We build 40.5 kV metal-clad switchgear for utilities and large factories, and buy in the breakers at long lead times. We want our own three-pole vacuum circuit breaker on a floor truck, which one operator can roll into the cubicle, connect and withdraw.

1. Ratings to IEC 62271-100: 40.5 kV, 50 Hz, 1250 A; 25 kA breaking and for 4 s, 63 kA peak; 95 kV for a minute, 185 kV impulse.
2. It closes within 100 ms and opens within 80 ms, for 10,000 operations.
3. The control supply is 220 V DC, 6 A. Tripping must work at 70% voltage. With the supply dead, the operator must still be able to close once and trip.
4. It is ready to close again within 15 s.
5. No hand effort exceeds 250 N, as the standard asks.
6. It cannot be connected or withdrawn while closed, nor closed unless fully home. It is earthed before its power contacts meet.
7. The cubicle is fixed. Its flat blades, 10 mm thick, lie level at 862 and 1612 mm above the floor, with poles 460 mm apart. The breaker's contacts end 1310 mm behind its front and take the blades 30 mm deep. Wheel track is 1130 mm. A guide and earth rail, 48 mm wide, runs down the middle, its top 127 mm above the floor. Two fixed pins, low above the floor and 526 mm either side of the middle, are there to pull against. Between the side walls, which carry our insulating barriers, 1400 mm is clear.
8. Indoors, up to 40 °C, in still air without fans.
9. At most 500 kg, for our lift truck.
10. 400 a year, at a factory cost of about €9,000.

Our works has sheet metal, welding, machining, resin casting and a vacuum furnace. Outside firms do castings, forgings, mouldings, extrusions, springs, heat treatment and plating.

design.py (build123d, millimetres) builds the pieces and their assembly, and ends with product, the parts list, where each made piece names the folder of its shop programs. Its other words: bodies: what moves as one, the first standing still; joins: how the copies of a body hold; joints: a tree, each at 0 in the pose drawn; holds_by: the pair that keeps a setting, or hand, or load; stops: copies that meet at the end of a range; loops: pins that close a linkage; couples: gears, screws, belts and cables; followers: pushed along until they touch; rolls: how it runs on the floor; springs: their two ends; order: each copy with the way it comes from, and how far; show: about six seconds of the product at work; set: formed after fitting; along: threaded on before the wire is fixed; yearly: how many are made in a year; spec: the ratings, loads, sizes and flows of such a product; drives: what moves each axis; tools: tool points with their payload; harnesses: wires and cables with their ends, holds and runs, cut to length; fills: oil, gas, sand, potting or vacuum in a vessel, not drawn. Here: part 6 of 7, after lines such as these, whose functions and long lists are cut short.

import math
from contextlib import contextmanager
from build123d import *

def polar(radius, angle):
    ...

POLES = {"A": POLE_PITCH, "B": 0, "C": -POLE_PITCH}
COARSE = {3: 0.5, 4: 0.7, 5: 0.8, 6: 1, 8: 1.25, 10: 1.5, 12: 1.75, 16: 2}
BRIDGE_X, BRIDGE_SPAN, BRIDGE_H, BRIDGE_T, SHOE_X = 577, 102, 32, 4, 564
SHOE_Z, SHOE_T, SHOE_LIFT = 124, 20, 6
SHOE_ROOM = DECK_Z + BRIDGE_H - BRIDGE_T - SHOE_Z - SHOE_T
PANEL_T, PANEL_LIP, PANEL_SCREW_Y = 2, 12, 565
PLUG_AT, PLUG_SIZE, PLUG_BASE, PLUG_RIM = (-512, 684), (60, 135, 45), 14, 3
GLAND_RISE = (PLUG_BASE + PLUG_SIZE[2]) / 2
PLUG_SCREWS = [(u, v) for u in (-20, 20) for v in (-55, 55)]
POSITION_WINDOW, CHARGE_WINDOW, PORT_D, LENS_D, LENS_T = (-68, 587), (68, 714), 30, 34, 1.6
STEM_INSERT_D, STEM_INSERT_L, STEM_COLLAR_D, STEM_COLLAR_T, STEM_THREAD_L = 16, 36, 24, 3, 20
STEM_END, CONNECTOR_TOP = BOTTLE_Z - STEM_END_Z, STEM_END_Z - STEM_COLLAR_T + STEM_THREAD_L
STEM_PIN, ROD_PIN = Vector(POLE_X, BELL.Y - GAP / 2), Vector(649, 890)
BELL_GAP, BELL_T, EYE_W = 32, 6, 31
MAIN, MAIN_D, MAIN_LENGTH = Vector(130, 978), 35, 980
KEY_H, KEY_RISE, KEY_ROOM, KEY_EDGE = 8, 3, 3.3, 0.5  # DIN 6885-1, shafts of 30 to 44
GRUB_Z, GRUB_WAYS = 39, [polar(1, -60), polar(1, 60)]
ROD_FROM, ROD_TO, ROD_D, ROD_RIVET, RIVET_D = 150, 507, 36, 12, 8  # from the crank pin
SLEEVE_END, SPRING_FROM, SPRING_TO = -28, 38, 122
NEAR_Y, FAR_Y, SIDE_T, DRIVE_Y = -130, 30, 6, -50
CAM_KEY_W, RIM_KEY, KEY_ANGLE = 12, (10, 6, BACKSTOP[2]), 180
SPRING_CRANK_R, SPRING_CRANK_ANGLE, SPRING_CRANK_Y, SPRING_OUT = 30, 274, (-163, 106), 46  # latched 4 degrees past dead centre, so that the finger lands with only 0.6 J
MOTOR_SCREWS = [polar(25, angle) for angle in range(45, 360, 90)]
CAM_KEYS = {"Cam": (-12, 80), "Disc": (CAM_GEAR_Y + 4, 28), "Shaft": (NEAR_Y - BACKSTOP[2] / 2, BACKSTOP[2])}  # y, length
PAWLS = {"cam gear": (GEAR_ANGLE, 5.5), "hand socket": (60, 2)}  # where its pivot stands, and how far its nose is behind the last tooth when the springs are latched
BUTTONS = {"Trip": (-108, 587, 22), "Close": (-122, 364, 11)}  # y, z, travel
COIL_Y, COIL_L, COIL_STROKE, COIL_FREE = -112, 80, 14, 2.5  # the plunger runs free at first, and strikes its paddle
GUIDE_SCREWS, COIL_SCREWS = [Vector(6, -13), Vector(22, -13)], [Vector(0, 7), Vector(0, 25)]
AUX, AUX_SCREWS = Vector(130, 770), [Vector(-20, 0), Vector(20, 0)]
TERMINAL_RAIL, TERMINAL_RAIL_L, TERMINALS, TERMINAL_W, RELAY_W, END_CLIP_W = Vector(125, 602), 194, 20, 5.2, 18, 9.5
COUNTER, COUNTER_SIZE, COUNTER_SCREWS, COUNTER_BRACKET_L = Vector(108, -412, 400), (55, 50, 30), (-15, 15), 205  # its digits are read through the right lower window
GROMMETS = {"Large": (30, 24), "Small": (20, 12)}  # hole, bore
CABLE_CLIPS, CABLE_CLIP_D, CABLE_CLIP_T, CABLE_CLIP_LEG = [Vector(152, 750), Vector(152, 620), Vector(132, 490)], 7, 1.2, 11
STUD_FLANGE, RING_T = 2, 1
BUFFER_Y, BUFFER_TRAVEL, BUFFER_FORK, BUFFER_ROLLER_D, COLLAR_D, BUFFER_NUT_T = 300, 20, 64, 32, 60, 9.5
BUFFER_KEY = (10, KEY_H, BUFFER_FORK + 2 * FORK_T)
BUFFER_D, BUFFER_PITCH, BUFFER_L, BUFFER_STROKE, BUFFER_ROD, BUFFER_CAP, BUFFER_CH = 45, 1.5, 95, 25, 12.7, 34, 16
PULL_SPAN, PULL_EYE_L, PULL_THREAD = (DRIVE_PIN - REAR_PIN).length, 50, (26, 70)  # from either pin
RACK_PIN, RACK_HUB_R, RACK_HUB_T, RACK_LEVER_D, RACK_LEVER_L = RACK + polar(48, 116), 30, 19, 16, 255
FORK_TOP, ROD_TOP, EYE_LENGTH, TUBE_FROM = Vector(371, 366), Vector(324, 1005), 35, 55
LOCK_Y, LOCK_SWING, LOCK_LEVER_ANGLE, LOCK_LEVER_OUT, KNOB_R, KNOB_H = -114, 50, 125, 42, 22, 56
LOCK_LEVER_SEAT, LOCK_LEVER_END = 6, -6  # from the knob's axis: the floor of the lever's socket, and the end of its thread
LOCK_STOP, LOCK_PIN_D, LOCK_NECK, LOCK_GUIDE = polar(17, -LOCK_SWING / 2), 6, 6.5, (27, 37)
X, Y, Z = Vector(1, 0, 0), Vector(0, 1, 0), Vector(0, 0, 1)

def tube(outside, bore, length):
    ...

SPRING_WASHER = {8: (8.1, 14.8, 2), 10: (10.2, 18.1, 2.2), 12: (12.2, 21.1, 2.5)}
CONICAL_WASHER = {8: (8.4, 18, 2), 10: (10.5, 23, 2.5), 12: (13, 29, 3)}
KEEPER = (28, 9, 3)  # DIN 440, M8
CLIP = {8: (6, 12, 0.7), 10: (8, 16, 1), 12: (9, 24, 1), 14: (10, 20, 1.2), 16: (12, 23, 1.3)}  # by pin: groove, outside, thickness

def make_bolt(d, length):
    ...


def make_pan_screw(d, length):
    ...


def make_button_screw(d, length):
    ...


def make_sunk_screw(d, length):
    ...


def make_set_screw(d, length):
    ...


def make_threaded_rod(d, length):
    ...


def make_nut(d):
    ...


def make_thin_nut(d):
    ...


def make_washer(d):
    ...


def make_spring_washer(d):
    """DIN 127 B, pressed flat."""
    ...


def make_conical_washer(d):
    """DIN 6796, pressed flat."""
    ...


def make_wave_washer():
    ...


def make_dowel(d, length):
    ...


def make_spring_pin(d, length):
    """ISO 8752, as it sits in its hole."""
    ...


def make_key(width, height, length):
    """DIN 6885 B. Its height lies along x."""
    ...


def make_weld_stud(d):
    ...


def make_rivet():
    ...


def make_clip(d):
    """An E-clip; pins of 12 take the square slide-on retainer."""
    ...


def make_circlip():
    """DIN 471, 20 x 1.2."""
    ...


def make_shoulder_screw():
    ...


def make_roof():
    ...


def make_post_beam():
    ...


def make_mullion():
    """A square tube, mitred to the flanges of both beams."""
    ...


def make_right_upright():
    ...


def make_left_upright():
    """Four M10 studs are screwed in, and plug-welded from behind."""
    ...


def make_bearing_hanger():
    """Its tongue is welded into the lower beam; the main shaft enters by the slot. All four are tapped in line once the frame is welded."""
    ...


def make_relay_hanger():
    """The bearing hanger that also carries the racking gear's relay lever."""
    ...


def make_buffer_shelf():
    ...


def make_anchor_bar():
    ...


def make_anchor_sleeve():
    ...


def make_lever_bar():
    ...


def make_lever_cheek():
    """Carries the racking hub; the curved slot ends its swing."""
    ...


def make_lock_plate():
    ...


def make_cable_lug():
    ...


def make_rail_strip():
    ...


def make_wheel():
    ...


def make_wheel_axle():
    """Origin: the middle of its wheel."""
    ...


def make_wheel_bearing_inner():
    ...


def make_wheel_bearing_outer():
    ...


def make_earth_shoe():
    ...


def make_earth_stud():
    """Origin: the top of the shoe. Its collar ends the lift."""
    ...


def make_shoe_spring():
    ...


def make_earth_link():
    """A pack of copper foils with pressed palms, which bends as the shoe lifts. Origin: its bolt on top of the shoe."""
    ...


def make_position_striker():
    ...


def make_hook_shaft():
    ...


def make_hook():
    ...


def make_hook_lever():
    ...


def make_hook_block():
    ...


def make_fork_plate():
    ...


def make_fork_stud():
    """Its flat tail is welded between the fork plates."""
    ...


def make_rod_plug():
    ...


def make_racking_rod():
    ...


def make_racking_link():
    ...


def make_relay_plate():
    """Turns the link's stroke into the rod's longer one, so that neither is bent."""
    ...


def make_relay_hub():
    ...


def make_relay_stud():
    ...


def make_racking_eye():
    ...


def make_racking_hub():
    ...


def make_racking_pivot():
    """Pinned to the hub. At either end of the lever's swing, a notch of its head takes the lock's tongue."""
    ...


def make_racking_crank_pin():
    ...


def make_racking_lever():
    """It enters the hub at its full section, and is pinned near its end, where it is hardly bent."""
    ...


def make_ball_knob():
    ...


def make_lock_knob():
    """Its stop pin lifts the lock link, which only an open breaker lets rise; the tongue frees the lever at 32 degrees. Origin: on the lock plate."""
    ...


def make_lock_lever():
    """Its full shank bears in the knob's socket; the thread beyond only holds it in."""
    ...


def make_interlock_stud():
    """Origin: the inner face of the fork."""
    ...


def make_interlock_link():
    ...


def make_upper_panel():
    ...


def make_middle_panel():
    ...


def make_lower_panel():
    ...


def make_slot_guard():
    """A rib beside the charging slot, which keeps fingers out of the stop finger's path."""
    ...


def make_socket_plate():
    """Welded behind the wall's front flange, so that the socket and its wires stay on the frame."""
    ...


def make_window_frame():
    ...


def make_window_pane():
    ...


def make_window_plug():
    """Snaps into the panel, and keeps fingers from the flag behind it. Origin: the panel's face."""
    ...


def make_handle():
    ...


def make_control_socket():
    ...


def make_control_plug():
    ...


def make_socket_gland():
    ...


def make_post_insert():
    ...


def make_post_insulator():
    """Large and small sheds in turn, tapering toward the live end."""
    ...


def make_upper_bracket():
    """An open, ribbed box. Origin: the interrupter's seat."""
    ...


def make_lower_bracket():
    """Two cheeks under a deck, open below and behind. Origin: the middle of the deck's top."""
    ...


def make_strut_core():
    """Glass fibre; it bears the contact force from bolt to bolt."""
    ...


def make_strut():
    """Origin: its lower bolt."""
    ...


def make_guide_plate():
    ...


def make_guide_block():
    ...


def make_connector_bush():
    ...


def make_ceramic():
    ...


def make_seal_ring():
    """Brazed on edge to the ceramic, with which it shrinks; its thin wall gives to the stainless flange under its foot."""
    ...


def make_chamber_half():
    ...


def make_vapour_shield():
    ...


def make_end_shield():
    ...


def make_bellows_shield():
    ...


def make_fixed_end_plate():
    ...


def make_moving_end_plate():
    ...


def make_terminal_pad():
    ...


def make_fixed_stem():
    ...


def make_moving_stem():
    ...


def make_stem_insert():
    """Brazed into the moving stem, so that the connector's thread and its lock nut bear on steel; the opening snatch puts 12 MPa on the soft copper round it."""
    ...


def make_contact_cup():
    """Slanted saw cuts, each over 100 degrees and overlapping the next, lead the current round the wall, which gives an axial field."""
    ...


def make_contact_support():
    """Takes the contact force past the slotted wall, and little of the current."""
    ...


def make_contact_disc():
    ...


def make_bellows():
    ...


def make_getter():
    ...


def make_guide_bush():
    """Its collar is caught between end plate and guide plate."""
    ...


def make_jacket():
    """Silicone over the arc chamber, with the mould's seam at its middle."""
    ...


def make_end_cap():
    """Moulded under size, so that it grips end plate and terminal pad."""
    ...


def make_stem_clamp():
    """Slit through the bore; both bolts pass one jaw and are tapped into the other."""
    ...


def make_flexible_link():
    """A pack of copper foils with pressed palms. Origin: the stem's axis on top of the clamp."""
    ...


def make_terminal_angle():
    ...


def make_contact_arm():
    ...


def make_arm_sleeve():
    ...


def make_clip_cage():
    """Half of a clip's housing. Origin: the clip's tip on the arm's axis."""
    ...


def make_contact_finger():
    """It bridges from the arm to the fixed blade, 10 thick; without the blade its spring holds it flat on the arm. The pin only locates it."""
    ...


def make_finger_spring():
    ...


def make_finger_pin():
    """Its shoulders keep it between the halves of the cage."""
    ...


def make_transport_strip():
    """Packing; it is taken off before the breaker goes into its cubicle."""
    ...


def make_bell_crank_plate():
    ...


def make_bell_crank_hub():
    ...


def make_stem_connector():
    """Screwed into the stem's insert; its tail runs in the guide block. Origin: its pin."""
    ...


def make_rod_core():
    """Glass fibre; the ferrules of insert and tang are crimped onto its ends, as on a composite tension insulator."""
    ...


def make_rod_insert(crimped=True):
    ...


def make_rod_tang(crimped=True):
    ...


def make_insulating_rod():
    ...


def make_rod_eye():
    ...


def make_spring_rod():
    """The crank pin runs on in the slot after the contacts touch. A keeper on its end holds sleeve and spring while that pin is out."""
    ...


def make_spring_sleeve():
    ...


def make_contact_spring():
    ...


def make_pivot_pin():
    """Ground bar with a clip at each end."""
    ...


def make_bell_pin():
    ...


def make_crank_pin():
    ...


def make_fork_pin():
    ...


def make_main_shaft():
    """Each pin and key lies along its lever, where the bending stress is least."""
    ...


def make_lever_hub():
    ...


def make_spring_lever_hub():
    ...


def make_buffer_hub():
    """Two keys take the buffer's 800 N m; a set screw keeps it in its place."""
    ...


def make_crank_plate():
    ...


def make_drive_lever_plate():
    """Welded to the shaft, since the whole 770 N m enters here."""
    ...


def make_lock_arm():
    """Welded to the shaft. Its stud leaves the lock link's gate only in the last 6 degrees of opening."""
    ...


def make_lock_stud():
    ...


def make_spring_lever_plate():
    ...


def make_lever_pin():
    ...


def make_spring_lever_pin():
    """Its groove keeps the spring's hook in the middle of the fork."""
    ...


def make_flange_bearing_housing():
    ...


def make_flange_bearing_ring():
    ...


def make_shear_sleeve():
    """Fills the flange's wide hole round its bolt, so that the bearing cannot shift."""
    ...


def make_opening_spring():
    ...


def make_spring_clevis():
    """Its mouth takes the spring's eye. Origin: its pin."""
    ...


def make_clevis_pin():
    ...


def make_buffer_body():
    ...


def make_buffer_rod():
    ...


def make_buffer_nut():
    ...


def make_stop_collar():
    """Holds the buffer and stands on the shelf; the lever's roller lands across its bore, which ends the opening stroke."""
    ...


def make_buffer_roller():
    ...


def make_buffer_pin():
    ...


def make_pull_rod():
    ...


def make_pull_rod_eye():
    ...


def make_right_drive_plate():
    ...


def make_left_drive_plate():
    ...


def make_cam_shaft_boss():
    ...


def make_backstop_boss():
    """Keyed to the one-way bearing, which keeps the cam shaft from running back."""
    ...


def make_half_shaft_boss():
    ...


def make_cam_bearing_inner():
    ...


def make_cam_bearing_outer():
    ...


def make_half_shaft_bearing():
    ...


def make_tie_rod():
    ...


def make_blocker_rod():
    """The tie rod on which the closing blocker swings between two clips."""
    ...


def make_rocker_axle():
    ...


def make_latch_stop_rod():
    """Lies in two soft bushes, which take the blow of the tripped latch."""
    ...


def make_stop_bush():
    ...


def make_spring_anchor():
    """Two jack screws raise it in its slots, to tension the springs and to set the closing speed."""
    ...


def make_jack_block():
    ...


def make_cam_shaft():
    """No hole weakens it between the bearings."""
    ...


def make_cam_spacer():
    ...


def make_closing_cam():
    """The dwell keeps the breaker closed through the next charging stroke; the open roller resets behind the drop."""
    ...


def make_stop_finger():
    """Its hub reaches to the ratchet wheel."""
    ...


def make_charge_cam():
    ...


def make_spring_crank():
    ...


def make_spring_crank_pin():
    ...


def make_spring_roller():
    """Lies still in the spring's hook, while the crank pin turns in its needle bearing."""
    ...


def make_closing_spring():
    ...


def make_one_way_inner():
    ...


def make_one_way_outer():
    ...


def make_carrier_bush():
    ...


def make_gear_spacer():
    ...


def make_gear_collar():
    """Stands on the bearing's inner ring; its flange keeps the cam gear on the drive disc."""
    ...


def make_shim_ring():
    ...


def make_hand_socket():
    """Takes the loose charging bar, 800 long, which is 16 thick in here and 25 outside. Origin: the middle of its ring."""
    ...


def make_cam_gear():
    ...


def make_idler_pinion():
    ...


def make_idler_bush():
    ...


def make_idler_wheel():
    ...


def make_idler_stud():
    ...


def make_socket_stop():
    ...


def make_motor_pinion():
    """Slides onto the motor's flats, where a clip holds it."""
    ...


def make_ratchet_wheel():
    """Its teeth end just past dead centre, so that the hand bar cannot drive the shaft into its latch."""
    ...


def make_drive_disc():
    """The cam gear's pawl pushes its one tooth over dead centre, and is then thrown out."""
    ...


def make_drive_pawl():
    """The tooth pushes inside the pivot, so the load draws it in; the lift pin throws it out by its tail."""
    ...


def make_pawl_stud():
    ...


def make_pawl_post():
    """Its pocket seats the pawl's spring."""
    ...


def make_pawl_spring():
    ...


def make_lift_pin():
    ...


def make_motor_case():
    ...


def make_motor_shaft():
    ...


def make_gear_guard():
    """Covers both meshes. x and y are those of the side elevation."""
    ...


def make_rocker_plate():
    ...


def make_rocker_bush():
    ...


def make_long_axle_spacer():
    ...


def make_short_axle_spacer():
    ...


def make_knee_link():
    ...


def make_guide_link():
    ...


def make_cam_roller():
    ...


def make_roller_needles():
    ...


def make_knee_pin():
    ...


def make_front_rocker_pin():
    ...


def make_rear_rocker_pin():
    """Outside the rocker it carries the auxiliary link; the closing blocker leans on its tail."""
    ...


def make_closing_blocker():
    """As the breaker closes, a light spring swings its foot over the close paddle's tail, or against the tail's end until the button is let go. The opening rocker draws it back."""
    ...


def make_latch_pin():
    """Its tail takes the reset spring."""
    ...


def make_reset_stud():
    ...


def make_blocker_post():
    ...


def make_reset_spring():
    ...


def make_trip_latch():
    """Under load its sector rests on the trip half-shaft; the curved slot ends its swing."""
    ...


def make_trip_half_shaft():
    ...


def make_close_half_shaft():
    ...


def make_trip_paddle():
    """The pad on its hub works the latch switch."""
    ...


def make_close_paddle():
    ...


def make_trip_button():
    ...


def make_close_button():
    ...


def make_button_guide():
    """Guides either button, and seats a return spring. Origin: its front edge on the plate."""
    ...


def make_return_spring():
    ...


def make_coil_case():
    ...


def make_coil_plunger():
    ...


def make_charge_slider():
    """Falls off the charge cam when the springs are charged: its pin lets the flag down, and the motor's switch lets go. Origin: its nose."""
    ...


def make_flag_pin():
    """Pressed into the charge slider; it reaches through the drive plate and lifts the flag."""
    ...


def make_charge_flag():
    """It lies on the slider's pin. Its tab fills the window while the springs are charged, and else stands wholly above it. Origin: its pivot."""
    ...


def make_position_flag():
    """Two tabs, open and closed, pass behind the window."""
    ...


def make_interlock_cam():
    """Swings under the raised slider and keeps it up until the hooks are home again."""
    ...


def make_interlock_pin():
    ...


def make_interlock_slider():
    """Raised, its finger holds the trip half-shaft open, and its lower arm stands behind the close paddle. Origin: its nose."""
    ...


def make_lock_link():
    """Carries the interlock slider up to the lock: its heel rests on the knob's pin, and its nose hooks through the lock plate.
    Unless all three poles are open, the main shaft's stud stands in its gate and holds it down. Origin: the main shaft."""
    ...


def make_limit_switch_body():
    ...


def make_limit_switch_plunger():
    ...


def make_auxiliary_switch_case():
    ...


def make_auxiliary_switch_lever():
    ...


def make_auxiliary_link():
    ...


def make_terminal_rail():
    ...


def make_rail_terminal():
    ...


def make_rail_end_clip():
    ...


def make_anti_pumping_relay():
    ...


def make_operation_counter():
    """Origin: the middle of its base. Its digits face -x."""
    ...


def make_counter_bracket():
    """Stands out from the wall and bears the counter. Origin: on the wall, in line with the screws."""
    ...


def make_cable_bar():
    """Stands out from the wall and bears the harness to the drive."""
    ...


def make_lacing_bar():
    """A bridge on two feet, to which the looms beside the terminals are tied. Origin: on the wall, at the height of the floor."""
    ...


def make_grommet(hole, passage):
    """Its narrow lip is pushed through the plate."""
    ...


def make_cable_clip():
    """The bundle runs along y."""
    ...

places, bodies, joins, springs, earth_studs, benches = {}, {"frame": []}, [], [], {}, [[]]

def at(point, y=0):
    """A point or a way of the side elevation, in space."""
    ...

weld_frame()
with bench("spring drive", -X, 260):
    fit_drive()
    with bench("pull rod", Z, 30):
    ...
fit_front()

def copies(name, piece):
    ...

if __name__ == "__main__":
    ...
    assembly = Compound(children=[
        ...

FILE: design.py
        *copies("Rail strip", make_rail_strip()),  # Rail strip
        *copies("Socket plate", make_socket_plate()),  # Socket plate
        *copies("Post beam", make_post_beam()),  # Post beam
        *copies("Bearing hanger", make_bearing_hanger()),  # Bearing hanger
        *copies("Relay hanger", make_relay_hanger()),  # Relay hanger
        *copies("Mullion", make_mullion()),  # Mullion
        *copies("Right upright", make_right_upright()),  # Right upright
        *copies("Cable lug", make_cable_lug()),  # Cable lug
        *copies("Left upright", make_left_upright()),  # Left upright
        *copies("Threaded rod M10x25", make_threaded_rod(10, 25)),  # Threaded rod M10x25
        *copies("Buffer shelf", make_buffer_shelf()),  # Buffer shelf
        *copies("Lever bar", make_lever_bar()),  # Lever bar
        *copies("Lever cheek", make_lever_cheek()),  # Lever cheek
        *copies("Lock plate", make_lock_plate()),  # Lock plate
        *copies("Anchor bar", make_anchor_bar()),  # Anchor bar
        *copies("Anchor sleeve", make_anchor_sleeve()),  # Anchor sleeve
        *copies("Roof", make_roof()),  # Roof
        *copies("Hook shaft", make_hook_shaft()),  # Hook shaft
        *copies("Hook lever", make_hook_lever()),  # Hook lever
        *copies("Hook", make_hook()),  # Hook
        *copies("Hook block", make_hook_block()),  # Hook block
        *copies("Washer M10", make_washer(10)),  # Washer M10
        *copies("Spring washer M10", make_spring_washer(10)),  # Spring washer M10
        *copies("Bolt M10x25", make_bolt(10, 25)),  # Bolt M10x25
        *copies("Thin nut M10", make_thin_nut(10)),  # Thin nut M10
        *copies("Lock knob", make_lock_knob()),  # Lock knob
        *copies("Dowel 6x30", make_dowel(LOCK_PIN_D, 30)),  # Dowel 6x30
        *copies("Wave washer", make_wave_washer()),  # Wave washer
        *copies("Nut M10", make_nut(10)),  # Nut M10
        *copies("Racking hub", make_racking_hub()),  # Racking hub
        *copies("Racking pivot", make_racking_pivot()),  # Racking pivot
        *copies("Spring pin 6x45", make_spring_pin(6, 45)),  # Spring pin 6x45
        *copies("Hard dowel", make_dowel(8, 30)),  # Hard dowel
        *copies("Clip 16", make_clip(16)),  # Clip 16
        *copies("Racking rod", make_racking_rod()),  # Racking rod
        *copies("Racking eye", make_racking_eye()),  # Racking eye
        *copies("Relay stud", make_relay_stud()),  # Relay stud
        *copies("Relay hub", make_relay_hub()),  # Relay hub
        *copies("Relay plate", make_relay_plate()),  # Relay plate
        *copies("Racking link", make_racking_link()),  # Racking link
        *copies("Rod plug", make_rod_plug()),  # Rod plug
        *copies("Fork stud", make_fork_stud()),  # Fork stud
        *copies("Fork plate", make_fork_plate()),  # Fork plate
        *copies("Nut M12", make_nut(12)),  # Nut M12
        *copies("Racking crank pin", make_racking_crank_pin()),  # Racking crank pin
        *copies("Fork pin", make_fork_pin()),  # Fork pin
        *copies("Clip 12", make_clip(12)),  # Clip 12
        *copies("Clip 14", make_clip(14)),  # Clip 14
        *copies("Interlock stud", make_interlock_stud()),  # Interlock stud
        *copies("Wheel", make_wheel()),  # Wheel
        *copies("Wheel bearing outer", make_wheel_bearing_outer()),  # Wheel bearing outer
        *copies("Wheel bearing inner", make_wheel_bearing_inner()),  # Wheel bearing inner
        *copies("Wheel axle", make_wheel_axle()),  # Wheel axle
        *copies("Circlip", make_circlip()),  # Circlip
        *copies("Washer M16", make_washer(16)),  # Washer M16
        *copies("Nut M16", make_nut(16)),  # Nut M16
        *copies("Earth shoe", make_earth_shoe()),  # Earth shoe
        *copies("Earth stud", make_earth_stud()),  # Earth stud
        *copies("Shoe spring", make_shoe_spring()),  # Shoe spring
        *copies("Earth link", make_earth_link()),  # Earth link
        *copies("Nut M8", make_nut(8)),  # Nut M8
        *copies("Position striker", make_position_striker()),  # Position striker
        *copies("Washer M8", make_washer(8)),  # Washer M8
        *copies("Bolt M8x25", make_bolt(8, 25)),  # Bolt M8x25
        *copies("Terminal rail", make_terminal_rail()),  # Terminal rail
        *copies("Rail end clip", make_rail_end_clip()),  # Rail end clip
        *copies("Rail terminal", make_rail_terminal()),  # Rail terminal
        *copies("Anti pumping relay", make_anti_pumping_relay()),  # Anti pumping relay
        *copies("Operation counter", make_operation_counter()),  # Operation counter
        *copies("Counter bracket", make_counter_bracket()),  # Counter bracket
        *copies("Cable bar", make_cable_bar()),  # Cable bar
        *copies("Lacing bar", make_lacing_bar()),  # Lacing bar
        *copies("Cable clip", make_cable_clip()),  # Cable clip
        *copies("Large grommet", make_grommet(*GROMMETS["Large"])),  # Large grommet
        *copies("Small grommet", make_grommet(*GROMMETS["Small"])),  # Small grommet
        *copies("Weld stud M6", make_weld_stud(6)),  # Weld stud M6
        *copies("Pan screw M5x8", make_pan_screw(5, 8)),  # Pan screw M5x8
        *copies("Left drive plate", make_left_drive_plate()),  # Left drive plate
        *copies("Cam shaft boss", make_cam_shaft_boss()),  # Cam shaft boss
        *copies("Half shaft boss", make_half_shaft_boss()),  # Half shaft boss
        *copies("Backstop boss", make_backstop_boss()),  # Backstop boss
        *copies("Jack block", make_jack_block()),  # Jack block
        *copies("Cam bearing outer", make_cam_bearing_outer()),  # Cam bearing outer
        *copies("Cam bearing inner", make_cam_bearing_inner()),  # Cam bearing inner
        *copies("Half shaft bearing", make_half_shaft_bearing()),  # Half shaft bearing
        *copies("Socket stop", make_socket_stop()),  # Socket stop
        *copies("Motor case", make_motor_case()),  # Motor case
        *copies("Motor shaft", make_motor_shaft()),  # Motor shaft
        *copies("Pan screw M5x16", make_pan_screw(5, 16)),  # Pan screw M5x16
        *copies("Motor pinion", make_motor_pinion()),  # Motor pinion
        *copies("Idler pinion", make_idler_pinion()),  # Idler pinion
        *copies("Idler wheel", make_idler_wheel()),  # Idler wheel
        *copies("Idler bush", make_idler_bush()),  # Idler bush
        *copies("Idler stud", make_idler_stud()),  # Idler stud
        *copies("Ratchet wheel", make_ratchet_wheel()),  # Ratchet wheel
        *copies("Drive disc", make_drive_disc()),  # Drive disc
        *copies("Drive pawl", make_drive_pawl()),  # Drive pawl
        *copies("Pawl spring", make_pawl_spring()),  # Pawl spring
        *copies("Lift pin", make_lift_pin()),  # Lift pin
        *copies("Carrier bush", make_carrier_bush()),  # Carrier bush
        *copies("Pawl stud", make_pawl_stud()),  # Pawl stud
        *copies("Pawl post", make_pawl_post()),  # Pawl post
        *copies("Charge slider", make_charge_slider()),  # Charge slider
        *copies("Flag pin", make_flag_pin()),  # Flag pin
        *copies("Charge flag", make_charge_flag()),  # Charge flag
        *copies("Shoulder screw", make_shoulder_screw()),  # Shoulder screw
        *copies("Limit switch body", make_limit_switch_body()),  # Limit switch body
        *copies("Limit switch plunger", make_limit_switch_plunger()),  # Limit switch plunger
        *copies("Pan screw M4x35", make_pan_screw(4, 35)),  # Pan screw M4x35
        *copies("Auxiliary switch case", make_auxiliary_switch_case()),  # Auxiliary switch case
        *copies("Auxiliary switch lever", make_auxiliary_switch_lever()),  # Auxiliary switch lever
        *copies("Tie rod", make_tie_rod()),  # Tie rod
        *copies("Blocker rod", make_blocker_rod()),  # Blocker rod
        *copies("Spring anchor", make_spring_anchor()),  # Spring anchor
        *copies("Rocker axle", make_rocker_axle()),  # Rocker axle
        *copies("Washer M12", make_washer(12)),  # Washer M12
        *copies("Bolt M12x25", make_bolt(12, 25)),  # Bolt M12x25
        *copies("Long axle spacer", make_long_axle_spacer()),  # Long axle spacer
        *copies("Trip latch", make_trip_latch()),  # Trip latch
        *copies("Guide link", make_guide_link()),  # Guide link
        *copies("Latch pin", make_latch_pin()),  # Latch pin
        *copies("Cam roller", make_cam_roller()),  # Cam roller
        *copies("Roller needles", make_roller_needles()),  # Roller needles
        *copies("Knee link", make_knee_link()),  # Knee link
        *copies("Knee pin", make_knee_pin()),  # Knee pin
        *copies("Rocker plate", make_rocker_plate()),  # Rocker plate
        *copies("Position flag", make_position_flag()),  # Position flag
        *copies("Rocker bush", make_rocker_bush()),  # Rocker bush
        *copies("Front rocker pin", make_front_rocker_pin()),  # Front rocker pin
        *copies("Pull rod eye", make_pull_rod_eye()),  # Pull rod eye
        *copies("Rear rocker pin", make_rear_rocker_pin()),  # Rear rocker pin
        *copies("Short axle spacer", make_short_axle_spacer()),  # Short axle spacer
        *copies("Latch stop rod", make_latch_stop_rod()),  # Latch stop rod
        *copies("Stop bush", make_stop_bush()),  # Stop bush
        *copies("Auxiliary link", make_auxiliary_link()),  # Auxiliary link
        *copies("Closing blocker", make_closing_blocker()),  # Closing blocker
        *copies("Blocker post", make_blocker_post()),  # Blocker post
        *copies("Clip 8", make_clip(8)),  # Clip 8
        *copies("Charge cam", make_charge_cam()),  # Charge cam
        *copies("Hand socket", make_hand_socket()),  # Hand socket
        *copies("One way outer", make_one_way_outer()),  # One way outer
        *copies("One way inner", make_one_way_inner()),  # One way inner
        *copies("Cam key", make_key(CAM_KEY_W, KEY_H, CAM_KEYS["Cam"][1])),  # Cam key
        *copies("Disc key", make_key(CAM_KEY_W, KEY_H, CAM_KEYS["Disc"][1])),  # Disc key
        *copies("Shaft key", make_key(CAM_KEY_W, KEY_H, CAM_KEYS["Shaft"][1])),  # Shaft key
        *copies("Rim key", make_key(*RIM_KEY)),  # Rim key
        *copies("Closing cam", make_closing_cam()),  # Closing cam
        *copies("Stop finger", make_stop_finger()),  # Stop finger
        *copies("Cam shaft", make_cam_shaft()),  # Cam shaft
        *copies("Cam spacer", make_cam_spacer()),  # Cam spacer
        *copies("Shim ring", make_shim_ring()),  # Shim ring
        *copies("Spring pin 8x45", make_spring_pin(8, 45)),  # Spring pin 8x45
        *copies("Trip half shaft", make_trip_half_shaft()),  # Trip half shaft
        *copies("Trip paddle", make_trip_paddle()),  # Trip paddle
        *copies("Spring pin 5x28", make_spring_pin(5, 28)),  # Spring pin 5x28
        *copies("Close half shaft", make_close_half_shaft()),  # Close half shaft
        *copies("Close paddle", make_close_paddle()),  # Close paddle
        *copies("Right drive plate", make_right_drive_plate()),  # Right drive plate
        *copies("Reset stud", make_reset_stud()),  # Reset stud
        *copies("Button guide", make_button_guide()),  # Button guide
        *copies("Trip button", make_trip_button()),  # Trip button
        *copies("Clip 10", make_clip(10)),  # Clip 10
        *copies("Coil case", make_coil_case()),  # Coil case
        *copies("Coil plunger", make_coil_plunger()),  # Coil plunger
        *copies("Close button", make_close_button()),  # Close button
        *copies("Interlock cam", make_interlock_cam()),  # Interlock cam
        *copies("Interlock slider", make_interlock_slider()),  # Interlock slider
        *copies("Return spring", make_return_spring()),  # Return spring
        *copies("Reset spring", make_reset_spring()),  # Reset spring
        *copies("Gear spacer", make_gear_spacer()),  # Gear spacer
        *copies("Gear collar", make_gear_collar()),  # Gear collar
        *copies("Cam gear", make_cam_gear()),  # Cam gear
        *copies("Gear guard", make_gear_guard()),  # Gear guard
        *copies("Spring crank", make_spring_crank()),  # Spring crank
        *copies("Spring crank pin", make_spring_crank_pin()),  # Spring crank pin
        *copies("Spring roller", make_spring_roller()),  # Spring roller
        *copies("Crank bearing", make_half_shaft_bearing()),  # Crank bearing
        *copies("Bolt M12x60", make_bolt(12, 60)),  # Bolt M12x60
        *copies("Closing spring", make_closing_spring()),  # Closing spring
        *copies("Pull rod", make_pull_rod()),  # Pull rod
        *copies("Thin nut M16", make_thin_nut(16)),  # Thin nut M16
        *copies("Buffer body", make_buffer_body()),  # Buffer body
        *copies("Buffer rod", make_buffer_rod()),  # Buffer rod
        *copies("Buffer nut", make_buffer_nut()),  # Buffer nut
        *copies("Stop collar", make_stop_collar()),  # Stop collar
        *copies("Main shaft", make_main_shaft()),  # Main shaft
        *copies("Lever hub", make_lever_hub()),  # Lever hub
        *copies("Crank plate", make_crank_plate()),  # Crank plate
        *copies("Spring pin 12x55", make_spring_pin(12, 55)),  # Spring pin 12x55
        *copies("Drive lever plate", make_drive_lever_plate()),  # Drive lever plate
        *copies("Lock arm", make_lock_arm()),  # Lock arm
        *copies("Lock stud", make_lock_stud()),  # Lock stud
        *copies("Flange bearing housing", make_flange_bearing_housing()),  # Flange bearing housing
        *copies("Flange bearing ring", make_flange_bearing_ring()),  # Flange bearing ring
        *copies("Shear sleeve", make_shear_sleeve()),  # Shear sleeve
        *copies("Set screw M8x8", make_set_screw(8, 8)),  # Set screw M8x8
        *copies("Spring lever plate", make_spring_lever_plate()),  # Spring lever plate
        *copies("Spring lever hub", make_spring_lever_hub()),  # Spring lever hub
        *copies("Bolt M12x30", make_bolt(12, 30)),  # Bolt M12x30
        *copies("Buffer roller", make_buffer_roller()),  # Buffer roller
        *copies("Buffer hub", make_buffer_hub()),  # Buffer hub
        *copies("Buffer key", make_key(*BUFFER_KEY)),  # Buffer key
        *copies("Buffer pin", make_buffer_pin()),  # Buffer pin
        *copies("Crank pin", make_crank_pin()),  # Crank pin
        *copies("Lever pin", make_lever_pin()),  # Lever pin
        *copies("Spring lever pin", make_spring_lever_pin()),  # Spring lever pin
        *copies("Spring clevis", make_spring_clevis()),  # Spring clevis
        *copies("Threaded rod M12x150", make_threaded_rod(12, 150)),  # Threaded rod M12x150
        *copies("Clevis pin", make_clevis_pin()),  # Clevis pin
        *copies("Opening spring", make_opening_spring()),  # Opening spring
        *copies("Bolt M10x30", make_bolt(10, 30)),  # Bolt M10x30
        *copies("Interlock link", make_interlock_link()),  # Interlock link
        *copies("Interlock pin", make_interlock_pin()),  # Interlock pin
        *copies("Lock link", make_lock_link()),  # Lock link
        *copies("Bolt M6x16", make_bolt(6, 16)),  # Bolt M6x16
        *copies("Rod core", make_rod_core()),  # Rod core
        *copies("Rod insert", make_rod_insert()),  # Rod insert
        *copies("Rod tang", make_rod_tang()),  # Rod tang
        *copies("Insulating rod", make_insulating_rod()),  # Insulating rod
        *copies("Rod eye", make_rod_eye()),  # Rod eye
        *copies("Rivet", make_rivet()),  # Rivet
        *copies("Spring rod", make_spring_rod()),  # Spring rod
        *copies("Contact spring", make_contact_spring()),  # Contact spring
        *copies("Spring sleeve", make_spring_sleeve()),  # Spring sleeve
        *copies("Spring keeper", tube(*KEEPER)),  # Spring keeper
        *copies("Post insert", make_post_insert()),  # Post insert
        *copies("Post insulator", make_post_insulator()),  # Post insulator
        *copies("Spring washer M12", make_spring_washer(12)),  # Spring washer M12
        *copies("Lower bracket", make_lower_bracket()),  # Lower bracket
        *copies("Bolt M12x35", make_bolt(12, 35)),  # Bolt M12x35
        *copies("Guide plate", make_guide_plate()),  # Guide plate
        *copies("Bolt M8x16", make_bolt(8, 16)),  # Bolt M8x16
        *copies("Bolt M8x20", make_bolt(8, 20)),  # Bolt M8x20
        *copies("Contact disc", make_contact_disc()),  # Contact disc
        *copies("Contact cup", make_contact_cup()),  # Contact cup
        *copies("Contact support", make_contact_support()),  # Contact support
        *copies("Fixed stem", make_fixed_stem()),  # Fixed stem
        *copies("Vapour shield", make_vapour_shield()),  # Vapour shield
        *copies("Chamber half", make_chamber_half()),  # Chamber half
        *copies("Ceramic", make_ceramic()),  # Ceramic
        *copies("Seal ring", make_seal_ring()),  # Seal ring
        *copies("End shield", make_end_shield()),  # End shield
        *copies("Fixed end plate", make_fixed_end_plate()),  # Fixed end plate
        *copies("Terminal pad", make_terminal_pad()),  # Terminal pad
        *copies("Moving stem", make_moving_stem()),  # Moving stem
        *copies("Stem insert", make_stem_insert()),  # Stem insert
        *copies("Bellows shield", make_bellows_shield()),  # Bellows shield
        *copies("Bellows", make_bellows()),  # Bellows
        *copies("Moving end plate", make_moving_end_plate()),  # Moving end plate
        *copies("Getter", make_getter()),  # Getter
        *copies("Jacket", make_jacket()),  # Jacket
        *copies("End cap", make_end_cap()),  # End cap
        *copies("Guide bush", make_guide_bush()),  # Guide bush
        *copies("Upper bracket", make_upper_bracket()),  # Upper bracket
        *copies("Bolt M12x40", make_bolt(12, 40)),  # Bolt M12x40
        *copies("Stem clamp", make_stem_clamp()),  # Stem clamp
        *copies("Bolt M10x55", make_bolt(10, 55)),  # Bolt M10x55
        *copies("Stem connector", make_stem_connector()),  # Stem connector
        *copies("Bell crank hub", make_bell_crank_hub()),  # Bell crank hub
        *copies("Bell crank plate", make_bell_crank_plate()),  # Bell crank plate
        *copies("Pivot pin", make_pivot_pin()),  # Pivot pin
        *copies("Bell pin", make_bell_pin()),  # Bell pin
        *copies("Guide block", make_guide_block()),  # Guide block
        *copies("Connector bush", make_connector_bush()),  # Connector bush
        *copies("Dowel 8x24", make_dowel(8, 24)),  # Dowel 8x24
        *copies("Sunk screw M8x25", make_sunk_screw(8, 25)),  # Sunk screw M8x25
        *copies("Flexible link", make_flexible_link()),  # Flexible link
        *copies("Spring washer M8", make_spring_washer(8)),  # Spring washer M8
        *copies("Conical washer M8", make_conical_washer(8)),  # Conical washer M8
        *copies("Conical washer M10", make_conical_washer(10)),  # Conical washer M10
        *copies("Conical washer M12", make_conical_washer(12)),  # Conical washer M12
        *copies("Strut core", make_strut_core()),  # Strut core
        *copies("Strut", make_strut()),  # Strut
        *copies("Button screw M10x55", make_button_screw(10, 55)),  # Button screw M10x55
        *copies("Terminal angle", make_terminal_angle()),  # Terminal angle
        *copies("Contact arm", make_contact_arm()),  # Contact arm
        *copies("Yellow sleeve", make_arm_sleeve()),  # Yellow sleeve
        *copies("Clip cage", make_clip_cage()),  # Clip cage
        *copies("Finger pin", make_finger_pin()),  # Finger pin
        *copies("Contact finger", make_contact_finger()),  # Contact finger
        *copies("Finger spring", make_finger_spring()),  # Finger spring
        *copies("Pan screw M5x12", make_pan_screw(5, 12)),  # Pan screw M5x12
        *copies("Bolt M12x45", make_bolt(12, 45)),  # Bolt M12x45
        *copies("Green sleeve", make_arm_sleeve()),  # Green sleeve
        *copies("Red sleeve", make_arm_sleeve()),  # Red sleeve
        *copies("Lower panel", make_lower_panel()),  # Lower panel
        *copies("Slot guard", make_slot_guard()),  # Slot guard
        *copies("Window frame", make_window_frame()),  # Window frame
        *copies("Window pane", make_window_pane()),  # Window pane
        *copies("Window plug", make_window_plug()),  # Window plug
        *copies("Pan screw M4x16", make_pan_screw(4, 16)),  # Pan screw M4x16
        *copies("Pan screw M4x8", make_pan_screw(4, 8)),  # Pan screw M4x8
        *copies("Nut M4", make_nut(4)),  # Nut M4
        *copies("Nut M6", make_nut(6)),  # Nut M6
        *copies("Control socket", make_control_socket()),  # Control socket
        *copies("Control plug", make_control_plug()),  # Control plug
        *copies("Pan screw M5x10", make_pan_screw(5, 10)),  # Pan screw M5x10
        *copies("Socket gland", make_socket_gland()),  # Socket gland
        *copies("Pan screw M6x12", make_pan_screw(6, 12)),  # Pan screw M6x12
        *copies("Middle panel", make_middle_panel()),  # Middle panel
        *copies("Upper panel", make_upper_panel()),  # Upper panel
        *copies("Handle", make_handle()),  # Handle
        *copies("Racking lever", make_racking_lever()),  # Racking lever
        *copies("Ball knob", make_ball_knob()),  # Ball knob
        *copies("Lock lever", make_lock_lever()),  # Lock lever
        *copies("Transport strip", make_transport_strip()),  # Transport strip
    ])

# ---------------------------------------------------------------- the product

GREY, YELLOW_ZINC, BRACKET_RED, RESIN_RED = "#d3dce3 paint", "#a8965a zinc steel", "#d8342e paint", "#b5101c plastic"
CRIMPED = ["Rod tang", "Rod insert"]
MADE = {
    ("mild steel S235", GREY): ["Right rail", "Left rail", "Front cross channel", "Rear cross channel", "Guide angle", "Guide flare", "Earth bridge", "Striker block", "Tie strip", "Adjuster lug",
                                "Right wall", "Left wall", "Wall stiffener", "Rail strip", "Post beam", "Bearing hanger", "Relay hanger", "Mullion", "Right upright", "Left upright", "Cable lug",
                                "Buffer shelf", "Lever bar", "Lever cheek", "Anchor bar", "Anchor sleeve", "Roof", "Cam shaft boss", "Backstop boss", "Half shaft boss", "Jack block",
                                "Cable bar", "Lacing bar", "Socket plate", "Slot guard", "Earth bush", "Earth pad", "Counter bracket"],
    ("structural steel S355", GREY): ["Lock plate", "Left drive plate", "Right drive plate", "Relay hub", "Relay plate"],
    ("steel DC01", GREY): ["Lower panel", "Middle panel", "Upper panel"],
    ("mild steel S235", YELLOW_ZINC): ["Hook lever", "Hook", "Hook block", "Racking rod", "Racking eye", "Racking link", "Rod plug", "Fork stud", "Fork plate",
                                       "Tie rod", "Long axle spacer", "Short axle spacer", "Gear spacer", "Charge slider", "Interlock slider", "Interlock cam", "Auxiliary link", "Closing blocker", "Shear sleeve",
                                       "Blocker rod", "Cam spacer", "Gear collar", "Lock link", "Charge flag"],
    ("structural steel S355", YELLOW_ZINC): ["Hook shaft", "Main shaft", "Lever hub", "Buffer hub", "Crank plate", "Drive lever plate", "Spring lever plate", "Bell crank hub", "Bell crank plate", "Rocker plate",
                                             "Spring lever hub", "Lock arm", "Lock stud"],
    ("steel C45", YELLOW_ZINC): ["Wheel axle", "Pull rod", "Pull rod eye", "Spring rod", "Spring sleeve", "Stem connector", "Hand socket",
                                 "Pivot pin", "Bell pin", "Crank pin", "Fork pin", "Lever pin", "Interlock pin", "Interlock stud", "Reset stud", "Socket stop", "Relay stud", "Racking pivot", "Racking crank pin",
                                 "Spring clevis", "Clevis pin", "Pawl post", "Blocker post", "Lift pin", "Buffer pin", "Spring lever pin", "Flag pin"],
    ("steel C45", "blackened steel"): ["Wheel", "Rod eye", "Position striker", "Knee link", "Guide link", "Charge cam", "Buffer roller", "Stop collar"],
    ("case-hardening steel 20MnCr5", "blackened steel"): ["Cam shaft"],
    ("case-hardening steel 16MnCr5", "blackened steel"): ["Closing cam", "Stop finger", "Trip latch", "Cam roller", "Trip half shaft", "Close half shaft",
                                                          "Knee pin", "Latch pin", "Front rocker pin", "Rear rocker pin", "Spring crank pin", "Ratchet wheel", "Drive disc"],
    ("alloy steel 42CrMo4", "blackened steel"): ["Rocker axle", "Spring anchor", "Spring crank", "Spring roller", "Cam gear", "Idler wheel", "Idler pinion", "Idler stud", "Motor pinion", "Pawl stud", "Latch stop rod"],
    ("wear steel 450 HB", "blackened steel"): ["Drive pawl"],
    ("mild steel S235", "chrome"): ["Handle"],
    ("steel C45", "chrome"): ["Racking hub", "Lock knob", "Lock lever"],
    ("alloy steel 42CrMo4", "chrome"): ["Racking lever"],
    ("steel DC01", "zinc steel"): ["Interlock link"],
    ("steel DC01", YELLOW_ZINC): ["Position flag", "Gear guard"],
    ("spring steel", "blackened steel"): ["Opening spring", "Closing spring", "Contact spring", "Return spring", "Pawl spring"],
    ("spring steel", YELLOW_ZINC): ["Shoe spring"],
    ("stainless steel 304", "stainless steel"): ["Finger spring", "Finger pin", "Reset spring"],
    ("stainless steel 304L", "stainless steel"): ["Chamber half", "End shield", "Bellows shield", "Fixed end plate", "Moving end plate", "Contact support", "Stem insert"],
    ("nickel alloy Kovar", "steel"): ["Seal ring"],
    ("stainless steel 316L", "stainless steel"): ["Bellows"],
    ("copper OFHC", "copper"): ["Vapour shield", "Contact cup", "Fixed stem"],
    ("copper OFHC", "silver"): ["Moving stem"],
    ("copper CuCr1Zr", "silver"): ["Terminal pad"],
    ("copper-chromium contact", "copper"): ["Contact disc"],
    ("aluminium 6101-T6", "silver"): ["Stem clamp"],
    ("copper ETP", "silver"): ["Terminal angle", "Contact arm", "Contact finger", "Earth shoe"],
    ("brass C260", "silver"): ["Clip cage"],
    ("brass C360", "brass"): ["Earth stud"],
    ("ceramic Al2O3", "white ceramic"): ["Ceramic"],
    ("silicone HTV", "#c2431c rubber"): ["Jacket", "End cap"],
    ("acetal (POM)", "white plastic"): ["Guide bush", "Button guide"],
    ("cast epoxy", RESIN_RED): ["Post insulator", "Insulating rod"],
    ("cast epoxy", "#d3271e plastic"): ["Strut"],
    ("aluminium A356", BRACKET_RED): ["Upper bracket", "Lower bracket"],
    ("aluminium 6061-T6", "aluminium"): ["Post insert", "Guide block", "Trip paddle", "Close paddle"],
    ("aluminium 6061-T6", "red paint"): ["Trip button"],
    ("aluminium 6061-T6", "green paint"): ["Close button"],
    ("steel C45", "zinc steel"): CRIMPED,
    ("G10 laminate", "#c2a63c plastic"): ["Guide plate"],
    ("pultruded GRP", "#c9cf9a plastic"): ["Rod core", "Strut core"],
    ("phenolic laminate", "black plastic"): ["Transport strip"],
    ("ABS", "black plastic"): ["Window frame"],
    ("PC", "clear"): ["Window pane"],
}

STANDARDS = {"Bolt": "ISO4017", "Pan screw": "ISO7045", "Button screw": "ISO7380", "Sunk screw": "ISO10642", "Set screw": "ISO4026", "Threaded rod": "ROD", "Nut": "ISO4032", "Thin nut": "ISO4035", "Washer": "ISO7089", "Dowel": "ISO2338"}


def thread(male, d, start, end, pitch=None):
    """A number stands for a point on z."""
    start, end = (p if isinstance(p, Vector) else Z * p for p in (start, end))
    return {"male": male, "d": d, "pitch": pitch or COARSE[d], "from": start, "to": end}


def unit(name, material, finish, grams, *threads, **more):
    return {"bought": name, "material": material, "finish": finish, "grams": grams, **({"threads": threads} if threads else {}), **more}


THREADS = {
    "Earth shoe": [thread(False, 10, 0, SHOE_T)], "Earth stud": [thread(True, 10, 0, 0.5 - SHOE_T), thread(True, 8, SHOE_ROOM + BRIDGE_T, SHOE_ROOM + BRIDGE_T + 11)],
    "Rod plug": [thread(False, 12, -6, 20)], "Fork stud": [thread(True, 12, 10, TUBE_FROM + 25)],
    "Racking lever": [thread(True, 12, RACK_LEVER_L, RACK_LEVER_L + 18)],
    "Lock knob": [thread(False, 6, *[polar(r, LOCK_LEVER_ANGLE) + Z * LOCK_LEVER_OUT for r in (LOCK_LEVER_SEAT - 2, LOCK_LEVER_END - 2)]), thread(True, 10, -LOCK_NECK, -21)], "Lock lever": [thread(True, 6, LOCK_LEVER_SEAT, LOCK_LEVER_END)],
    "Pull rod eye": [thread(False, 16, X * PULL_EYE_L, X * (PULL_THREAD[0] - 3))],
    "Pull rod": [thread(True, 16, PULL_THREAD[1] - 2, PULL_THREAD[0]), thread(True, 16, PULL_SPAN - PULL_THREAD[1] + 2, PULL_SPAN - PULL_THREAD[0])],
    "Rod insert": [thread(False, 16, 0, 26)], "Spring rod": [thread(True, 16, SPRING_TO + 11, ROD_FROM + 24)],
    "Stem insert": [thread(False, 12, STEM_COLLAR_T, -STEM_THREAD_L)], "Stem connector": [thread(True, 12, 18, CONNECTOR_TOP - STEM_PIN.Y)],
}
FLANGE_UNIT = "insert ball bearing 35 x 72 in a two-bolt cast flange, 25.7 kN, tapped for two M8 grub screws"
ONE_WAY = "one-way ball bearing CSK40PP with two keyways, 40 x 80 x 22, 325 N m rated, 650 at most"
CONNECTOR = "heavy-duty connector 24 poles 16 A 400 V, bulkhead housing and hood"
GEAR_MOTOR = "DC gear motor 220 V 120 W, 36 rpm, 25 N m"
RELEASE_COIL = f"push solenoid 220 V DC 550 W pulse duty, self-returning, stroke {COIL_STROKE}, 150 N"
BUFFER = "industrial shock absorber M45 x 1.5, stroke 25, 340 N m"
LIMIT_SWITCH = "limit switch 31 wide, plunger, 2 NC 2 NO with blow-out magnets, 220 V DC 3 A"
AUX_SWITCH = "rotary auxiliary switch with lever, 5 NO 5 NC, 220 V DC 5 A"
BOUGHT = {
    "Wheel bearing inner": {"bought": "BEARING 6004"}, "Wheel bearing outer": {"bought": "BEARING 6004"},
    "Cam bearing inner": {"bought": "BEARING 6208"}, "Cam bearing outer": {"bought": "BEARING 6208"},
    "Wave washer": {"bought": "DIN137 M12"}, "Rivet": {"bought": f"RIVET {RIVET_D}x{EYE_W}"}, "Clinch nut": {"bought": "CLINCH M6"},
    **{f"Clip {d}": {"bought": f"DIN6799 {CLIP[d][0]}"} for d in (8, 10, 14, 16)},
    "Weld stud M6": unit("flanged earthing weld stud M6 x 16", "steel", "zinc steel", 5, thread(True, 6, STUD_FLANGE, 16)),
    **{f"Conical washer M{d}": unit("conical spring washer M{}, DIN 6796, {} x {} x {}".format(d, *CONICAL_WASHER[d]), "spring steel", YELLOW_ZINC, grams) for d, grams in ((8, 3.1), (10, 6.5), (12, 12.4))},
    "Spring keeper": unit("large washer M8, DIN 440, 9 x 28 x 3", "steel", YELLOW_ZINC, 13),
    "Shim ring": unit("shim ring DIN 988 40 x 50 x 0.5", "steel", "steel", 2.8),
    **{f"Spring washer M{d}": unit("spring lock washer M{}, DIN 127 B, {} x {} x {}".format(d, *SPRING_WASHER[d]), "spring steel", YELLOW_ZINC, grams) for d, grams in ((8, 1.8), (10, 2.8), (12, 4.4))},
    **{f"Spring pin {d}x{length}": unit(f"spring pin ISO 8752 {d} x {length}, {kn} kN in double shear", "spring steel", "blackened steel", grams)
       for d, length, kn, grams in ((5, 28, 17.54, 2.6), (6, 45, 26.04, 6), (8, 45, 42.76, 10), (12, 55, 104.1, 30))},
    **{f"{name} key": unit("parallel key DIN 6885 B {} x {} x {}".format(*size), "steel C45", "steel", round(math.prod(size) * 0.0078))
       for name, size in {"Rim": RIM_KEY, "Buffer": BUFFER_KEY, **{name: (CAM_KEY_W, KEY_H, length) for name, (_, length) in CAM_KEYS.items()}}.items()},
    **{f"{size} grommet": unit(f"rubber grommet for a {hole} mm hole, {hole} x {passage}, {SIDE_T} mm panel", "rubber EPDM", "black rubber", hole / 7) for size, (hole, passage) in GROMMETS.items()},
    "Window plug": unit(f"clear snap-in window plug for a {PORT_D} mm hole, {PANEL_T} mm panel", "PC", "clear", 2.2),
    "Cable clip": unit(f"nylon P-clip {CABLE_CLIP_D} mm, 10 wide, M4, black", "PA6", "black plastic", 0.7),
    "Clip 12": unit("slide-on retaining clip for a pin of 12, 28 x 24 x 1", "spring steel", "blackened steel", 4, flexible=True),
    "Circlip": unit("shaft circlip DIN 471 20 x 1.2, groove 19 x 1.3", "spring steel", "blackened steel", 1.3, flexible=True),
    "Shoulder screw": unit("shoulder screw 8 x 4, M6", "steel", "blackened steel", 8, thread(True, 6, 0, -SIDE_T)),
    "Ball knob": unit("ball knob 40 mm, M12, black", "phenolic plastic", "polished black plastic", 42.7, thread(False, 12, 0, 21)),
    "Flange bearing housing": unit(FLANGE_UNIT, "cast iron", "dark grey paint", 1034),
    "Flange bearing ring": unit(FLANGE_UNIT, "bearing steel 100Cr6", "steel", 216, *[thread(False, 8, way * 23 + Z * GRUB_Z, way * MAIN_D / 2 + Z * GRUB_Z) for way in GRUB_WAYS]),
    "Carrier bush": unit("wrapped bush 55 x 60 x 20", "bronze", "bronze", 75),
    **{name: unit("drawn cup needle bearing HK2016, 20 x 26 x 16", "steel", "steel", 19) for name in ("Half shaft bearing", "Crank bearing")},
    "Rocker bush": unit("wrapped bush 30 x 34 x 10", "bronze", "bronze", 16),
    "Roller needles": unit("full-complement needle bearing 16 x 21 x 16, 23 needles 2.5 x 15.8 to DIN 5402, 33 kN static", "bearing steel 100Cr6", "steel", 14),
    "Stop bush": unit("flanged polyurethane bush 10 x 20 x 6, 90 Shore A", "rubber PU", "black rubber", 3),
    "Hard dowel": unit("hardened dowel pin ISO 8734 8 x 30", "bearing steel 100Cr6", "steel", 12),
    "Idler bush": unit("wrapped bush 16 x 18 x 15", "bronze", "bronze", 6), "Connector bush": unit("wrapped bush 12 x 14 x 25", "bronze", "bronze", 8),
    "One way inner": unit(ONE_WAY, "bearing steel 100Cr6", "steel", 230), "One way outer": unit(ONE_WAY, "bearing steel 100Cr6", "steel", 270),
    "Motor case": unit(GEAR_MOTOR, "steel", "black paint", 2000, *[thread(False, 5, p, p + Z * 12) for p in MOTOR_SCREWS]), "Motor shaft": unit(GEAR_MOTOR, "steel", "steel", 50),
    "Coil case": unit(RELEASE_COIL, "steel", "zinc steel", 560, *[thread(False, 5, p + Z * 18, p + Z * 6) for p in COIL_SCREWS]), "Coil plunger": unit(RELEASE_COIL, "steel", "steel", 32),
    "Buffer body": unit(BUFFER, "steel", "blackened steel", 808, thread(True, BUFFER_D, -3, -77, BUFFER_PITCH)), "Buffer rod": unit(BUFFER, "hardened steel", "chrome", 165.3),
    "Buffer nut": unit("ring lock nut M45 x 1.5", "steel", "blackened steel", 70, thread(False, BUFFER_D, 0, BUFFER_NUT_T, BUFFER_PITCH)),
    "Limit switch body": unit(LIMIT_SWITCH, "PA6-GF30", "red plastic", 90), "Limit switch plunger": unit(LIMIT_SWITCH, "stainless steel", "steel", 7),
    "Auxiliary switch case": unit(AUX_SWITCH, "PBT-GF30 V0", "black plastic", 380, *[thread(False, 5, p, p + Z * 12) for p in AUX_SCREWS]), "Auxiliary switch lever": unit(AUX_SWITCH, "steel", "zinc steel", 55),
    "Terminal rail": unit(f"DIN rail 35 x 7.5, {TERMINAL_RAIL_L} long", "steel", "zinc steel", 70),
    "Rail terminal": unit("rail terminal 2.5 mm2 24 A", "PA6-GF30 V0", "light grey plastic", 7.3),
    "Rail end clip": unit("spring end clip for a 35 mm rail", "PA6", "grey plastic", 9),
    "Anti pumping relay": unit("rail relay 220 V DC, 2 changeover contacts 8 A", "PA6-GF30 V0", "light grey plastic", 75),
    "Operation counter": unit("base-mounted impulse counter 220 V DC 2 W, 6 digits, no reset", "PC V0", "light grey plastic", 90, *[thread(False, 4, Y * v, Y * v + Z * 8) for v in COUNTER_SCREWS]),
    "Control socket": unit(CONNECTOR, "aluminium", "#1f3b36 paint", 220, *[thread(False, 5, Vector(p), Vector(p) + Z * 10) for p in PLUG_SCREWS]),
    "Control plug": unit(CONNECTOR, "aluminium", "#1f3b36 paint", 260, thread(False, 25, *[Vector(0, PLUG_SIZE[1] / 2 - sunk, GLAND_RISE) for sunk in (0, 12)], 1.5)),
    "Socket gland": unit("conduit gland M25 x 1.5", "PA6", "white plastic", 35, thread(True, 25, 0, -10, 1.5)),
    "Getter": unit("getter ring 74 x 66 x 0.5, zirconium alloy on stainless strip", "stainless steel 304", "dark grey steel", 3),
    "Flexible link": unit("laminated shunt, 80 copper foils 80 x 0.1, 1250 A, press-welded palms", "copper", "copper", 1350),
    "Earth link": unit("laminated shunt, 100 copper foils 40 x 0.1, press-welded palms", "copper", "copper", 590),
}


def hinge(name, on, point, y=0, span=None, way=-1, moves=None, **more):
    """About y; way -1 turns from +x toward +z."""
    return {"name": name, "type": "hinge", "on": on, "moves": moves or name, "at": at(point, y), "axis": Y * way, **({"range": span} if span else {}), **more}


def slide(name, on, point, axis, span, moves=None, **more):
    return {"name": name, "type": "slide", "on": on, "moves": moves or name, "at": point, "axis": axis, "range": span, **more}


def loop(first, second, point, y, **more):
    return {"between": [first, second], "at": at(point, y), "axis": Y, **more}


def stop(joint, value, first, second):
    return {"joint": joint, "at": value, "between": [first, second]}


NUMBERED = [(k + 1, name, y) for k, (name, y) in enumerate(POLES.items())]
FREE_TURN, TOUCH_TURN, LATCHED_TURN, CLOSING_TURN = 10, 84, 135, 450 - SPRING_CRANK_ANGLE
PAWL_LAG, OVERRUN = PAWLS["cam gear"][1] - 0.5, 1.5  # the gear pushes the cranks so far on, over dead centre
TRIPPED = {"trip button": BUTTONS["Trip"][2], "trip latch": 23}


def contacts(stroke, wipe):
    return {**{f"stem {name}": stroke for name in POLES}, **{f"wipe {name}": wipe for name in POLES}}


# Control wiring. X1 to X20 are the rail terminals from below; the socket's pins have the same numbers.
CIRCUITS = [  # colour, amps, and each wire as net, from, to
    ("red", 0.7, [("M+", "X1.1", "limit.23"), ("M", "limit.24", "motor.1"), ("M-", "X2.1", "motor.2")]),
    ("black", 2.5, [("CLOSE", "X3.1", "relay.11"), ("CLOSE 1", "relay.12", "aux.1"), ("CLOSE 2", "aux.2", "limit.31"), ("CLOSE 3", "limit.32", "latch.11"),
                    ("CLOSE 4", "latch.12", "close.1"), ("CLOSE-", "X4.1", "close.2")]),
    ("black", 0.02, [("CLOSE", "relay.11", "aux.3"), ("HELD", "aux.4", "relay.A1"), ("CLOSE", "aux.3", "limit.43"), ("HELD", "limit.44", "relay.14"), ("HELD", "aux.4", "limit.44"), ("CLOSE-", "X4.1", "relay.A2")]),
    ("black", 2.5, [("TRIP", "X5.1", "aux.5"), ("TRIP 1", "aux.6", "trip.1"), ("TRIP-", "X6.1", "trip.2")]),
    ("grey", 0.1, [("CHARGED+", "X7.1", "limit.11"), ("CHARGED", "X8.1", "limit.12"), ("COUNT+", "X9.1", "aux.7"), ("COUNT", "aux.8", "counter.1"), ("COUNT-", "X10.1", "counter.2")]),
    ("grey", 0.5, [(f"SIGNAL {k}", f"X{10 + k}.1", f"signal.{k}") for k in range(1, 11)]),
]
TERMINAL_NETS = {start: (net, colour, amps) for colour, amps, wires in CIRCUITS[::-1] for net, start, _ in wires}


def wire_end(on, by, point, out, **more):
    return {"on": on, "by": by, "at": Vector(point), "out": out, **more}


def earth_end(name, out):
    stud, d, seat, way = earth_studs[name]
    return wire_end(stud, f"ring M{d}", seat, out, row=way)


def tie(on, point, way):
    return {"tie": on, "at": Vector(point), "along": way}
